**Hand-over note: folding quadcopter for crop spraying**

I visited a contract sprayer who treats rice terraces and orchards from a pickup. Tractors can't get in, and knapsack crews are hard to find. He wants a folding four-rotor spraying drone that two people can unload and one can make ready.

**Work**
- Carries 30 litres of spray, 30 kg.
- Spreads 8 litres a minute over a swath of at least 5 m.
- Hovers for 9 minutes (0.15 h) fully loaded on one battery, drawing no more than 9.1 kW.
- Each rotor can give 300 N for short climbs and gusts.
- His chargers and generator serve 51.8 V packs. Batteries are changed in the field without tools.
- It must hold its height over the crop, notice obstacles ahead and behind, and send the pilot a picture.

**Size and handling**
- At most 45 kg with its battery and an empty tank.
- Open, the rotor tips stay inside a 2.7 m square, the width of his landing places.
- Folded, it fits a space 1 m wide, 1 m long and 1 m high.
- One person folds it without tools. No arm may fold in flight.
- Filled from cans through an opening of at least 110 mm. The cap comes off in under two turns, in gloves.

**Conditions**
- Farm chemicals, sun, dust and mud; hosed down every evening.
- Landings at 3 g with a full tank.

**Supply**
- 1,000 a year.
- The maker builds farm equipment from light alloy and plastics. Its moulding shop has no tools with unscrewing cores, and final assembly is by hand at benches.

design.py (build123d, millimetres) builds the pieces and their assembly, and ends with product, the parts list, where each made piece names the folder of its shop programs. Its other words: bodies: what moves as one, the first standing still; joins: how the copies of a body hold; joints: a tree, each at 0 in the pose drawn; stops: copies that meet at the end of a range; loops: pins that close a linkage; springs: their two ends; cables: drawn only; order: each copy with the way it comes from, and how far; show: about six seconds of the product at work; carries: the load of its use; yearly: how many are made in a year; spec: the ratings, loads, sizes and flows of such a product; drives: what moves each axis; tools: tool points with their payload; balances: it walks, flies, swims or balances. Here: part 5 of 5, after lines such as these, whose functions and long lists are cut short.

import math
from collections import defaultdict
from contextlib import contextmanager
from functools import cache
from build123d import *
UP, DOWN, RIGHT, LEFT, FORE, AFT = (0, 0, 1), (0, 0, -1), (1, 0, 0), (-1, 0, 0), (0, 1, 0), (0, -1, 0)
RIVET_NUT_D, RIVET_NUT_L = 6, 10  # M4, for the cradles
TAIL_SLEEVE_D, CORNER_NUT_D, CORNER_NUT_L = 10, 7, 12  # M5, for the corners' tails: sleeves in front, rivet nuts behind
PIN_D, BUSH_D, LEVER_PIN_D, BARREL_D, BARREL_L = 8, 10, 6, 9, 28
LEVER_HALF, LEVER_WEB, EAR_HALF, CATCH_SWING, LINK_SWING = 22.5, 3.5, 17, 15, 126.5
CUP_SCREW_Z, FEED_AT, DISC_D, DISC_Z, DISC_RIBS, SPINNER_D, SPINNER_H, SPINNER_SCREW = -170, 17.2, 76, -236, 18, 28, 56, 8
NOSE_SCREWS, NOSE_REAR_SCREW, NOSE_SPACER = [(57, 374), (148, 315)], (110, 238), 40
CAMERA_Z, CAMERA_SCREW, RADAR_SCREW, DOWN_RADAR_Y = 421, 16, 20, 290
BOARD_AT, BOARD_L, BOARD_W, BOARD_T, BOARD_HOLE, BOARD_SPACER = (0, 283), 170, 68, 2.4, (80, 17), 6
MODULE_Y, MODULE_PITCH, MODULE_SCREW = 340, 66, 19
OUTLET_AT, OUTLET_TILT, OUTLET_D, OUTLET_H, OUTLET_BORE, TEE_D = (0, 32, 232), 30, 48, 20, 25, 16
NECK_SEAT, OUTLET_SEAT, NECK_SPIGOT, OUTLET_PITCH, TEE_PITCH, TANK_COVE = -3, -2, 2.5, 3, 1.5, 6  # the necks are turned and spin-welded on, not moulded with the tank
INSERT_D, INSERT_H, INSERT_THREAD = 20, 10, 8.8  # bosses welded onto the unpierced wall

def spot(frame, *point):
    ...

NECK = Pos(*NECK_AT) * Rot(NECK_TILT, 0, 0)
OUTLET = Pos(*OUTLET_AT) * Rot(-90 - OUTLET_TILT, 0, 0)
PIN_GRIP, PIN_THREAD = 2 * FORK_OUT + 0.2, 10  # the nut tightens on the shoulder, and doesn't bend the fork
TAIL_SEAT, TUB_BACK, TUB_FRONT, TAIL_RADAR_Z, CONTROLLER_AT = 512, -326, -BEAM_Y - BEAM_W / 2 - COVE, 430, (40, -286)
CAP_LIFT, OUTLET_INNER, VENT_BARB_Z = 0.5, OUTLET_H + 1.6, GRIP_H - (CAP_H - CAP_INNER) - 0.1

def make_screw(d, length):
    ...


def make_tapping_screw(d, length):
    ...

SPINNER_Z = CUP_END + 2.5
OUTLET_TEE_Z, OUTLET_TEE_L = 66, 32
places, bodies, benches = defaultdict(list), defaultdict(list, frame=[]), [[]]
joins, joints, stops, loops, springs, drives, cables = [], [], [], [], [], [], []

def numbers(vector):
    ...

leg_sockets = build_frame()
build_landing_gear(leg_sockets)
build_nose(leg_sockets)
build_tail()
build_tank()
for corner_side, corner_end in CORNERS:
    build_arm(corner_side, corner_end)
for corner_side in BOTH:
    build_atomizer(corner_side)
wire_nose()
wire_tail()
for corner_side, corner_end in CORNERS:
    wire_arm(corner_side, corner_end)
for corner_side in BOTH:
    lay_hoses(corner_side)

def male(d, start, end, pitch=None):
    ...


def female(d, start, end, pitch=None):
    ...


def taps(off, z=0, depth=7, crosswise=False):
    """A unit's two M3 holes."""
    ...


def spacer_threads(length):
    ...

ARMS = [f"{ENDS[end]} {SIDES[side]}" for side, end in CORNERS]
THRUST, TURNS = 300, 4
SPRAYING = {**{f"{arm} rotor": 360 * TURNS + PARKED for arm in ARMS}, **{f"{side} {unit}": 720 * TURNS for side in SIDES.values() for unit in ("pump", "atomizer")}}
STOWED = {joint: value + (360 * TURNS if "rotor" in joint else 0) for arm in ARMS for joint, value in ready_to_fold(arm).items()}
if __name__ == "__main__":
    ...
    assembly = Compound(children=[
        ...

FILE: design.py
        *[at * make_screw(5, 12) for at in places["Screw M5x12"]],  # Screw M5x12
        *[at * make_screw(5, 14) for at in places["Screw M5x14"]],  # Screw M5x14
        *[at * make_screw(6, 20) for at in places["Screw M6x20"]],  # Screw M6x20
        *[at * make_screw(8, 60) for at in places["Screw M8x60"]],  # Screw M8x60
        *[at * make_tapping_screw(2.2, 9.5) for at in places["Tapping screw 2.2x9.5"]],  # Tapping screw 2.2x9.5
        *[at * make_tapping_screw(2.9, 13) for at in places["Tapping screw 2.9x13"]],  # Tapping screw 2.9x13
        *[at * make_tapping_screw(3.5, 16) for at in places["Tapping screw 3.5x16"]],  # Tapping screw 3.5x16
    ])

product = {
    "name": "Folding 30 L crop-spraying quadcopter",
    "yearly": 1000,
    # The pieces of stainless steel 420 are cut from bar that is sold hardened and tempered (QT800, yield 600 MPa)
    "pieces": {
        "Side rail": {"folder": "side_rail", "material": "aluminium 6063-T6", "finish": "#303034 paint"},
        "Cross beam": {"folder": "cross_beam", "material": "aluminium 6063-T6", "finish": "#303034 paint"},
        "Rail spacer": {"folder": "rail_spacer", "material": "aluminium 6061-T6", "finish": "aluminium"},
        "Rail liner": {"folder": "rail_liner", "material": "PVC", "finish": "black plastic"},
        "Rail bung": {"folder": "rail_bung", "material": "rubber EPDM", "finish": "black rubber"},
        "Right corner": {"folder": "right_corner", "material": "aluminium A380", "finish": "black paint"},
        "Left corner": {"folder": "left_corner", "material": "aluminium A380", "finish": "black paint"},
        "Arm socket": {"folder": "arm_socket", "material": "aluminium A380", "finish": "black paint"},
        "Latch lever": {"folder": "latch_lever", "material": "aluminium A380", "finish": "black paint"},
        "Lever grip": {"folder": "lever_grip", "material": "ASA", "finish": "#b9a97a plastic"},
        "Safety catch": {"folder": "safety_catch", "material": "acetal (POM)", "finish": "#b01c28 plastic"},
        "Catch spring": {"folder": "catch_spring", "material": "stainless steel 304", "finish": "stainless steel"},
        "Hinge pin": {"folder": "hinge_pin", "material": "stainless steel 420", "finish": "stainless steel", "threads": [male(6, (0, 0, -PIN_GRIP - 1.5), (0, 0, -PIN_GRIP - PIN_THREAD))]},
        "Lever pin": {"folder": "lever_pin", "material": "stainless steel 303", "finish": "stainless steel"},
        "Link barrel": {"folder": "link_barrel", "material": "stainless steel 420", "finish": "stainless steel", "threads": [female(5, (-BARREL_D / 2, 0, 0), (BARREL_D / 2, 0, 0))]},
        "Lug barrel": {"folder": "lug_barrel", "material": "stainless steel 420", "finish": "stainless steel"},
        "Arm collar": {"folder": "arm_collar", "material": "rubber EPDM", "finish": "black rubber"},
        "Right cradle": {"folder": "right_cradle", "material": "PA6-GF30", "finish": "black plastic"},
        "Left cradle": {"folder": "left_cradle", "material": "PA6-GF30", "finish": "black plastic"},
        "Battery guide": {"folder": "battery_guide", "material": "PA6-GF30", "finish": "black plastic"},
        "Tank pad": {"folder": "tank_pad", "material": "rubber EPDM", "finish": "black rubber"},
        "Right leg socket": {"folder": "right_leg_socket", "material": "aluminium A356", "finish": "black paint"},
        "Left leg socket": {"folder": "left_leg_socket", "material": "aluminium A356", "finish": "black paint"},
        "Right skid": {"folder": "right_skid", "material": "aluminium 6061-T6", "finish": "#2a2a2d paint"},
        "Left skid": {"folder": "left_skid", "material": "aluminium 6061-T6", "finish": "#2a2a2d paint"},
        "Upper tee": {"folder": "upper_tee", "material": "PA6-GF30", "finish": "black plastic"},
        "Lower tee": {"folder": "lower_tee", "material": "PA6-GF30", "finish": "black plastic"},
        "Brace": {"folder": "brace", "material": "aluminium 6063-T6", "finish": "#2a2a2d paint"},
        "Foot": {"folder": "foot", "material": "rubber EPDM", "finish": "black rubber"},
        "Motor clamp": {"folder": "motor_clamp", "material": "aluminium 6063-T6", "finish": "black paint"},
        "Motor shell A": {"folder": "motor_shell_a", "material": "PA6-GF30", "finish": "#85868c plastic"},
        "Motor shell B": {"folder": "motor_shell_b", "material": "PA6-GF30", "finish": "#85868c plastic"},
        "Stator carrier": {"folder": "stator_carrier", "material": "aluminium A380", "finish": "black paint"},
        "Rotor bell": {"folder": "rotor_bell", "material": "aluminium A380", "finish": "black paint"},
        "Motor shaft": {"folder": "motor_shaft", "material": "stainless steel 303", "finish": "stainless steel"},
        "Bearing spacer": {"folder": "bearing_spacer", "material": "aluminium 6061-T6", "finish": "aluminium"},
        "Inner spacer": {"folder": "inner_spacer", "material": "aluminium 6061-T6", "finish": "aluminium"},
        "Propeller hub": {"folder": "propeller_hub", "material": "aluminium 7075-T6", "finish": "black paint"},
        "Hub bar": {"folder": "hub_bar", "material": "aluminium 6061-T6", "finish": "black paint"},
        "Blade sleeve": {"folder": "blade_sleeve", "material": "stainless steel 420", "finish": "stainless steel"},
        "Controller saddle": {"folder": "controller_saddle", "material": "PA6-GF30", "finish": "black plastic"},
        "Stalk clevis": {"folder": "stalk_clevis", "material": "aluminium 6063-T6", "finish": "black paint"},
        "Atomizer stalk": {"folder": "atomizer_stalk", "material": "PA6-GF30", "finish": "black plastic"},
        "Atomizer cup": {"folder": "atomizer_cup", "material": "aluminium A380", "finish": "black paint"},
        "Feed pipe": {"folder": "feed_pipe", "material": "stainless steel 316", "finish": "stainless steel"},
        "Spray disc": {"folder": "spray_disc", "material": "acetal (POM)", "finish": "black plastic"},
        "Nose cover": {"folder": "nose_cover", "material": "ASA", "finish": "#b9a97a plastic"},
        "Nose tray": {"folder": "nose_tray", "material": "PA6-GF30", "finish": "black plastic"},
        "Electronics deck": {"folder": "electronics_deck", "material": "aluminium 5052-H32", "finish": "aluminium"},
        "Distribution board": {"folder": "distribution_board", "material": "FR4", "finish": "green plastic"},
        "Terminal guard": {"folder": "terminal_guard", "material": "PBT-GF30 V0", "finish": "black plastic"},
        "Camera bracket": {"folder": "camera_bracket", "material": "PA6-GF30", "finish": "black plastic"},
        "Tail cover": {"folder": "tail_cover", "material": "ASA", "finish": "#b9a97a plastic"},
        "Tail tub": {"folder": "tail_tub", "material": "PA6-GF30", "finish": "black plastic"},
        "Tank": {"folder": "tank", "material": "HDPE", "finish": "#dcdce2 plastic"},
        "Filler neck": {"folder": "filler_neck", "material": "HDPE", "finish": "#dcdce2 plastic"},
        "Outlet neck": {"folder": "outlet_neck", "material": "HDPE", "finish": "#dcdce2 plastic", "threads": [male(OUTLET_D, (0, 0, 5), (0, 0, OUTLET_H), OUTLET_PITCH)]},
        "Outlet gasket": {"folder": "outlet_gasket", "material": "rubber FKM", "finish": "black rubber"},
        "Filler cap": {"folder": "filler_cap", "material": "PP", "finish": "#b9a97a plastic"},
        "Cap vent": {"folder": "cap_vent", "material": "PP", "finish": "#f08a10 plastic"},
        "Cap gasket": {"folder": "cap_gasket", "material": "foam", "finish": "black rubber"},
        "Outlet cap": {"folder": "outlet_cap", "material": "PP", "finish": "black plastic", "threads": [female(OUTLET_D, (0, 0, CAP_LIFT), (0, 0, OUTLET_H), OUTLET_PITCH), female(TEE_D, (0, 0, OUTLET_H + 2), (0, 0, OUTLET_H + 10), TEE_PITCH)]},
        "Pump plate": {"folder": "pump_plate", "material": "aluminium 5052-H32", "finish": "black paint"},
        "Anticlockwise blade": {"bought": "folding propeller blade 43 x 14 in, carbon-filled nylon, CCW", "finish": "#26262a plastic", "material": "PA6-GF30", "grams": 165},
        "Clockwise blade": {"bought": "folding propeller blade 43 x 14 in, carbon-filled nylon, CW", "finish": "#26262a plastic", "material": "PA6-GF30", "grams": 165},
        "Arm tube": {"bought": "roll-wrapped carbon fibre tube 45 x 41 x 570, cut, chamfered and drilled", "finish": "#232326 plastic", "material": "carbon fibre", "grams": 236},
        "Arm sleeve": {"bought": "roll-wrapped carbon fibre tube 48 x 45 x 72", "finish": "#232326 plastic", "material": "carbon fibre", "grams": 24},
        "Stator": {"bought": "frameless brushless outrunner motor 10021, 95 rpm/V, 54 V, 2.55 kW rated, 150 A peak", "finish": "copper", "grams": 735},
        "Magnet ring": {"bought": "frameless brushless outrunner motor 10021, 95 rpm/V, 54 V, 2.55 kW rated, 150 A peak", "finish": "#2c2c2e paint", "grams": 242},
        "Bearing outer ring": {"bought": "BEARING 6002"},
        "Bearing inner ring": {"bought": "BEARING 6002"},
        "Speed controller": {"bought": "potted brushless speed controller 14S 59 V, 150 A peak, isolated PWM input", "finish": "black paint", "grams": 330},
        "Atomizer motor": {"bought": "sealed brushless atomizer motor 48 V 250 W, 12000 rpm, with driver", "finish": "black paint", "grams": 165, "threads": taps(SPINNER_SCREW, SPINNER_Z, 6, True)},
        "Atomizer rotor": {"bought": "sealed brushless atomizer motor 48 V 250 W, 12000 rpm, with driver", "finish": "stainless steel", "grams": 8, "threads": [male(4, (0, 0, DISC_Z - 1), (0, 0, DISC_Z - 8))]},
        "Pump": {"bought": "brushless pump motor 48 V 60 W with self-priming flexible-impeller head, 6 L/min at 2 bar, and driver", "finish": "black plastic", "grams": 300},
        "Pump impeller": {"bought": "brushless pump motor 48 V 60 W with self-priming flexible-impeller head, 6 L/min at 2 bar, and driver", "finish": "white plastic", "grams": 40},
        "Flow meter": {"bought": "two-channel flow meter 12 V, 10 L/min, CAN", "finish": "black plastic", "grams": 90},
        "Drip valve": {"bought": "normally closed solenoid anti-drip valve 12 V 3 W, direct acting, 0 to 3 bar, 10 mm barb in, 8 mm push-in out, with a foot", "finish": "black plastic", "material": "PP", "grams": 60},
        "Hose clip": {"bought": "reusable spring band hose clip 13 mm, stainless", "finish": "stainless steel", "material": "stainless steel 304", "grams": 1.5},
        "Feed clip": {"bought": "ear hose clip 9 mm, stainless", "finish": "stainless steel", "material": "stainless steel 304", "grams": 1},
        "Line filter": {"bought": "suction filter, 50 mesh, 10 mm barbs, with a screw-off bowl and a self-closing shut-off valve", "finish": "black plastic", "material": "PP", "grams": 24},
        "Filter bowl": {"bought": "suction filter, 50 mesh, 10 mm barbs, with a screw-off bowl and a self-closing shut-off valve", "finish": "black plastic", "material": "PP", "grams": 10},
        "Outlet tee": {"bought": "push-in tee 12 mm, M16x1.5 stud", "finish": "black plastic", "material": "PP", "grams": 22, "threads": [male(TEE_D, (0, 0, OUTLET_H + 2), (0, 0, OUTLET_H + 10), TEE_PITCH)]},
        "Filler strainer": {"bought": "tank basket strainer 127 mm", "finish": "white plastic", "material": "PP", "grams": 32},
        "Tank insert": {"bought": "spin-weld boss 20 x 10, HDPE, with a moulded-in blind stainless insert M5", "finish": "#dcdce2 plastic", "material": "HDPE", "grams": 5, "threads": [female(5, (0, 0, INSERT_H), (0, 0, INSERT_H - INSERT_THREAD))]},
        "Breather valve": {"bought": "duckbill check valve 13 mm, opens at 3 mbar", "finish": "black rubber", "material": "rubber FKM", "grams": 1},
        "Tether ring": {"bought": "split ring 14 x 1.2, stainless", "finish": "stainless steel", "material": "stainless steel 304", "grams": 0.4},
        "Battery": {"bought": "smart lithium polymer battery 14S 51.8 V 30 Ah, 25 C, with protection board, CAN, fuse, thermistor, power switch and sprung latch", "finish": "#6d6e76 plastic", "grams": 11590},
        "Battery latch": {"bought": "smart lithium polymer battery 14S 51.8 V 30 Ah, 25 C, with protection board, CAN, fuse, thermistor, power switch and sprung latch", "finish": "#8d8e96 plastic", "material": "PA6-GF30", "grams": 10},
        "Battery socket": {"bought": "sealed anti-spark blade socket 60 V, 300 A continuous, 600 A for 30 s, with three data pins and floating contacts", "finish": "black plastic", "grams": 130},
        "Flight controller": {"bought": "flight controller with damped IMU, 12 V 5 W, two supply inputs, CAN, a voltage input and four PWM outputs", "finish": "black paint", "grams": 85, "threads": taps(MODULE_SCREW)},
        "Receiver": {"bought": "radio and video link receiver 12 V 6 W, with a video input and two antenna ports", "finish": "black paint", "grams": 65, "threads": taps(MODULE_SCREW)},
        "Positioning unit": {"bought": "dual-antenna RTK positioning unit 12 V 2 W", "finish": "black paint", "grams": 65, "threads": taps(MODULE_SCREW)},
        "Nose gasket": {"bought": "self-adhesive EPDM sponge tape 2 x 1.5", "finish": "black rubber", "material": "foam", "grams": 0.3},
        "Socket gasket": {"bought": "self-adhesive EPDM sponge tape 5 x 2", "finish": "black rubber", "material": "foam", "grams": 0.2},
        "Tail gasket": {"bought": "self-adhesive EPDM sponge tape 2 x 1.5", "finish": "black rubber", "material": "foam", "grams": 0.3},
        "Beam gasket": {"bought": "self-adhesive EPDM sponge tape 5 x 1.5", "finish": "black rubber", "material": "foam", "grams": 0.3},
        "Rail gasket": {"bought": "self-adhesive EPDM sponge tape 24 x 1.5", "finish": "black rubber", "material": "foam", "grams": 0.5},
        "Notch seal": {"bought": "self-adhesive EPDM sponge strip 15 x 12", "finish": "black rubber", "material": "foam", "grams": 0.7},
        "Deck gasket": {"bought": "self-adhesive EPDM sponge tape 3 x 1.5", "finish": "black rubber", "material": "foam", "grams": 0.1},
        "Corner seal": {"bought": "self-adhesive EPDM sponge strip 20 x 14", "finish": "black rubber", "material": "foam", "grams": 0.7},
        "Antenna": {"bought": "helical GNSS antenna 23 mm", "finish": "black plastic", "grams": 18},
        "Link antenna": {"bought": "self-adhesive dipole antenna 2.4 GHz, 50 x 16, with coaxial lead", "finish": "black plastic", "grams": 4},
        "Forward radar": {"bought": "obstacle radar 77 GHz, 12 V 3 W, CAN", "finish": "#38383a plastic", "grams": 70, "threads": taps(RADAR_SCREW)},

        "Rear radar": {"bought": "obstacle radar 24 GHz, 12 V 3 W, CAN", "finish": "black plastic", "grams": 110, "threads": taps(RADAR_SCREW)},
        "Terrain radar": {"bought": "terrain-following radar 77 GHz, 12 V 3 W, CAN", "finish": "black plastic", "grams": 70, "threads": taps(RADAR_SCREW)},
        "Camera": {"bought": "pilot camera with two LED lamps, 60 V 10 W, coaxial video output", "finish": "#38383a paint", "grams": 120, "threads": taps(CAMERA_SCREW)},
        "Spray controller": {"bought": "potted spray controller 59 V 15 A, four motor outputs, protected 12 V outputs, terminated CAN", "finish": "black paint", "grams": 220, "threads": taps(CONTROLLER_AT[0])},
        "Spacer sleeve": {"bought": "spacer sleeve 10 x 5.3, cut to 25", "finish": "aluminium", "material": "aluminium 6061-T6", "grams": 3.7},
        "Compression limiter": {"bought": "compression limiter 12 x 5.3 x 3, knurled", "finish": "aluminium", "material": "aluminium 6061-T6", "grams": 0.7},
        "Tank sleeve": {"bought": "spacer sleeve 8 x 5.3 x 26", "finish": "aluminium", "material": "aluminium 6061-T6", "grams": 2},
        "Link sleeve": {"bought": "spacer sleeve 8 x 5.3 x 12", "finish": "stainless steel", "material": "stainless steel 304", "grams": 2.7},
        "Stalk sleeve": {"bought": "spacer sleeve 10 x 6.3, cut to 21.8", "finish": "aluminium", "material": "aluminium 6061-T6", "grams": 2.8},
        "Rivet nut": {"bought": "countersunk rivet nut M4, 6 x 10", "finish": "stainless steel", "material": "stainless steel 304", "grams": 1.2, "threads": [female(4, (0, 0, -RIVET_NUT_L), (0, 0, -4))]},
        "Rivet nut M5": {"bought": "countersunk rivet nut M5, 7 x 12", "finish": "stainless steel", "material": "stainless steel 304", "grams": 1.8, "threads": [female(5, (0, 0, -CORNER_NUT_L), (0, 0, -5))]},
        "Hose grommet": {"bought": "rubber grommet 12 x 8 x 6", "finish": "black rubber", "material": "rubber EPDM", "grams": 0.5},
        "Grommet": {"bought": "rubber cable grommet 18 x 15 x 9", "finish": "black rubber", "material": "rubber EPDM", "grams": 0.9},
        "Long grommet": {"bought": "rubber cable grommet 18 x 15 x 15", "finish": "black rubber", "material": "rubber EPDM", "grams": 1.5},
        "Hinge bush": {"bought": "flanged bronze bush 8 x 10 x 6.5", "finish": "bronze", "material": "phosphor bronze", "grams": 2.5},
        "Lever bush": {"bought": "PTFE-lined bronze bush 6 x 8 x 5", "finish": "bronze", "material": "phosphor bronze", "grams": 0.9},
        "Lug bush": {"bought": "PTFE-lined bronze bush 9 x 11 x 6", "finish": "bronze", "material": "phosphor bronze", "grams": 1.5},
        "Cover spacer": {"bought": "hexagon spacer M3 x 40, male-female", "finish": "aluminium", "material": "aluminium 6061-T6", "grams": 3, "threads": spacer_threads(NOSE_SPACER)},
        "Board spacer": {"bought": "hexagon spacer M3 x 6, male-female", "finish": "brass", "material": "brass C360", "grams": 1.2, "threads": spacer_threads(BOARD_SPACER)},
        "Link rod": {"bought": "ROD M5x70", "material": "stainless steel 304", "finish": "stainless steel"},
        "Thin nut M5": {"bought": "ISO4035 M5", "material": "stainless steel 304", "finish": "stainless steel"},
        "Catch pin": {"bought": "coiled spring pin 3 x 32", "finish": "stainless steel", "material": "stainless steel 420", "grams": 1.1},
        "Stop pin": {"bought": "coiled spring pin 4 x 35", "finish": "stainless steel", "material": "stainless steel 420", "grams": 2.2},
        "Clip": {"bought": "DIN6799 4"},
        "Insert M4": {"bought": "INSERT M4x4"},
        "Blade washer": {"bought": "acetal thrust washer 12 x 24 x 1", "finish": "black plastic", "material": "acetal (POM)", "grams": 0.5},
        "Wave washer": {"bought": "wave spring washer 12.5 x 22 of 0.4 strip, free height 2.2, 150 N at 1.2", "material": "stainless spring steel 301", "finish": "stainless steel", "grams": 0.8},
        "Stalk washer": {"bought": "NYLON M6"},
        "Washer M6": {"bought": "ISO7089 M6"},
        "Large washer M4": {"bought": "large washer ISO 7093, 4.3 x 12 x 1", "material": "stainless steel 304", "finish": "stainless steel", "grams": 0.8},
        "Large washer M5": {"bought": "large washer ISO 7093, 5.3 x 15 x 1.2", "material": "stainless steel 304", "finish": "stainless steel", "grams": 1.4},
        "Large washer M6": {"bought": "large washer ISO 7093, 6.4 x 18 x 1.6", "material": "stainless steel 304", "finish": "stainless steel", "grams": 2.8},
        "Button screw M3x6": {"bought": "ISO7380 M3x6", "material": "stainless steel 304", "finish": "stainless steel"},
        "Button screw M3x8": {"bought": "ISO7380 M3x8", "material": "stainless steel 304", "finish": "stainless steel"},
        "Button screw M3x10": {"bought": "ISO7380 M3x10", "material": "stainless steel 304", "finish": "stainless steel"},
        "Button screw M3x16": {"bought": "ISO7380 M3x16", "material": "stainless steel 304", "finish": "stainless steel"},
        "Button screw M4x8": {"bought": "ISO7380 M4x8", "material": "stainless steel 304", "finish": "stainless steel"},
        "Button screw M4x10": {"bought": "ISO7380 M4x10", "material": "stainless steel 304", "finish": "stainless steel"},
        "Button screw M4x14": {"bought": "ISO7380 M4x14", "material": "stainless steel 304", "finish": "stainless steel"},
        "Button screw M4x16": {"bought": "ISO7380 M4x16", "material": "stainless steel 304", "finish": "stainless steel"},
        "Button screw M5x12": {"bought": "ISO7380 M5x12", "material": "stainless steel 304", "finish": "stainless steel"},
        "Button screw M5x20": {"bought": "ISO7380 M5x20", "material": "stainless steel 304", "finish": "stainless steel"},
        "Button screw M5x35": {"bought": "ISO7380 M5x35", "material": "stainless steel 304", "finish": "stainless steel"},
        "Button screw M5x45": {"bought": "ISO7380 M5x45", "material": "stainless steel 304", "finish": "stainless steel"},
        "Button screw M5x55": {"bought": "ISO7380 M5x55", "material": "stainless steel 304", "finish": "stainless steel"},
        "Button screw M6x40": {"bought": "ISO7380 M6x40", "material": "stainless steel 304", "finish": "stainless steel"},
        "Button screw M6x45": {"bought": "ISO7380 M6x45", "material": "stainless steel 304", "finish": "stainless steel"},
        "Button screw M8x30": {"bought": "ISO7380 M8x30", "material": "stainless steel 304", "finish": "stainless steel"},
        "Lock nut M3": {"bought": "ISO10511 M3", "material": "stainless steel 304", "finish": "stainless steel"},
        "Lock nut M4": {"bought": "ISO10511 M4", "material": "stainless steel 304", "finish": "stainless steel"},
        "Lock nut M5": {"bought": "ISO7040 M5", "material": "stainless steel 304", "finish": "stainless steel"},
        "Lock nut M6": {"bought": "ISO7040 M6", "material": "stainless steel 304", "finish": "stainless steel"},
        "Screw M3x8": {"bought": "ISO4762 M3x8", "material": "stainless steel 304", "finish": "stainless steel"},
        "Screw M4x8": {"bought": "ISO4762 M4x8", "material": "stainless steel 304", "finish": "stainless steel"},
        "Screw M4x14": {"bought": "ISO4762 M4x14", "material": "stainless steel 304", "finish": "stainless steel"},
        "Screw M5x12": {"bought": "ISO4762 M5x12", "material": "stainless steel 304", "finish": "stainless steel"},
        "Screw M5x14": {"bought": "ISO4762 M5x14", "material": "stainless steel 304", "finish": "stainless steel"},
        "Screw M6x20": {"bought": "ISO4762 M6x20", "material": "stainless steel 304", "finish": "stainless steel"},
        "Screw M8x60": {"bought": "ISO4762 M8x60", "material": "stainless steel 304", "finish": "stainless steel"},
        "Tapping screw 2.2x9.5": {"bought": "TAPPING 2.2x9.5", "material": "stainless steel 304", "finish": "stainless steel"},
        "Tapping screw 2.9x13": {"bought": "TAPPING 2.9x13", "material": "stainless steel 304", "finish": "stainless steel"},
        "Tapping screw 3.5x16": {"bought": "TAPPING 3.5x16", "material": "stainless steel 304", "finish": "stainless steel"},
    },
    "bodies": dict(bodies), "joins": joins, "joints": joints, "stops": stops, "loops": loops, "springs": springs, "drives": drives, "order": benches[0],
    # Supply. The battery's own switch and fuse cut all of it; the handset disarms the motors.
    #   51.8 V, 175 A in hover, 535 A at the drives' peak: battery, 600 A socket, two 4 AWG leads and two 350 A studs for each pole, distribution board
    #   51.8 V, 44 A each in hover, 49 A rated, 130 A at 15 N m and full speed: 250 A terminals in their guards, an 8 AWG pair through each hinge and tube, speed controller; three 8 AWG phase leads (75 A, 150 A peak), stator
    #   51.8 V, 13.2 A behind a 20 A cartridge fuse that breaks 20 kA: board, a 14 AWG pair in the right rail, spray controller; from there two pumps (1.2 A each), two atomizer motors (5.2 A each),
    #     and from its own 12 V outputs two valves, the flow meter and the rear radar
    #   51.8 V, 0.2 A behind a 1 A fuse: camera and lamps
    #   12 V, 1 A from each of three 100 V converters with a fuse of its own: flight controller and positioning unit; receiver and the flight controller's second input; forward and terrain radars
    #   The 1 A fuses break 1.5 kA; the battery drives 1.3 kA into a short
    # Signals. Each speed controller has its own PWM pair from the flight controller. One CAN line runs along the board's plugs and through the left rail to the spray controller, terminated at both ends.
    #   The battery reports voltage, current, charge and temperature on that line, by the socket's data pins; a divider on the board gives the flight controller the voltage as well. Low charge starts the return.
    #   Coaxial leads join the positioning unit to its two antennas, and the receiver to the camera and to its two antennas, the tail's through the left rail. The rotors are sensorless and have no brakes.
    # Wash water. Nose and tail are gasketed and drained, and the board is coated; its signal plugs are sealed, and the battery's lugs and the tail plug have rubber boots, which are not drawn
    "cables": cables,
    "balances": True,
    "tools": [{"on": "Tank-1", "at": [0, -70, 530], "payload_kg": 30}],
    "show": [{"move": SPRAYING, "seconds": 3, "steady": True}, {"move": STOWED, "seconds": 1}, {"move": {f"{arm} link": LINK_SWING - 0.2 for arm in ARMS}, "seconds": 2}],
    "carries": [{"on": ["Tank-1"], "newtons": 300}],
    "spec": {"grams": 36300,
             "volts": 51.8, "watts": 9100, "run_hours": 0.15,
             "loads": [{"on": "Propeller hub-1", "newtons": THRUST, "way": UP}],
             "flows": [{"of": "water", "bar": 0.06, "in": numbers(spot(NECK, 0, 0, -70)), "out": numbers(spot(OUTLET, OUTLET_TEE_L - 3, 0, OUTLET_TEE_Z)), "bore": 9}]},
}
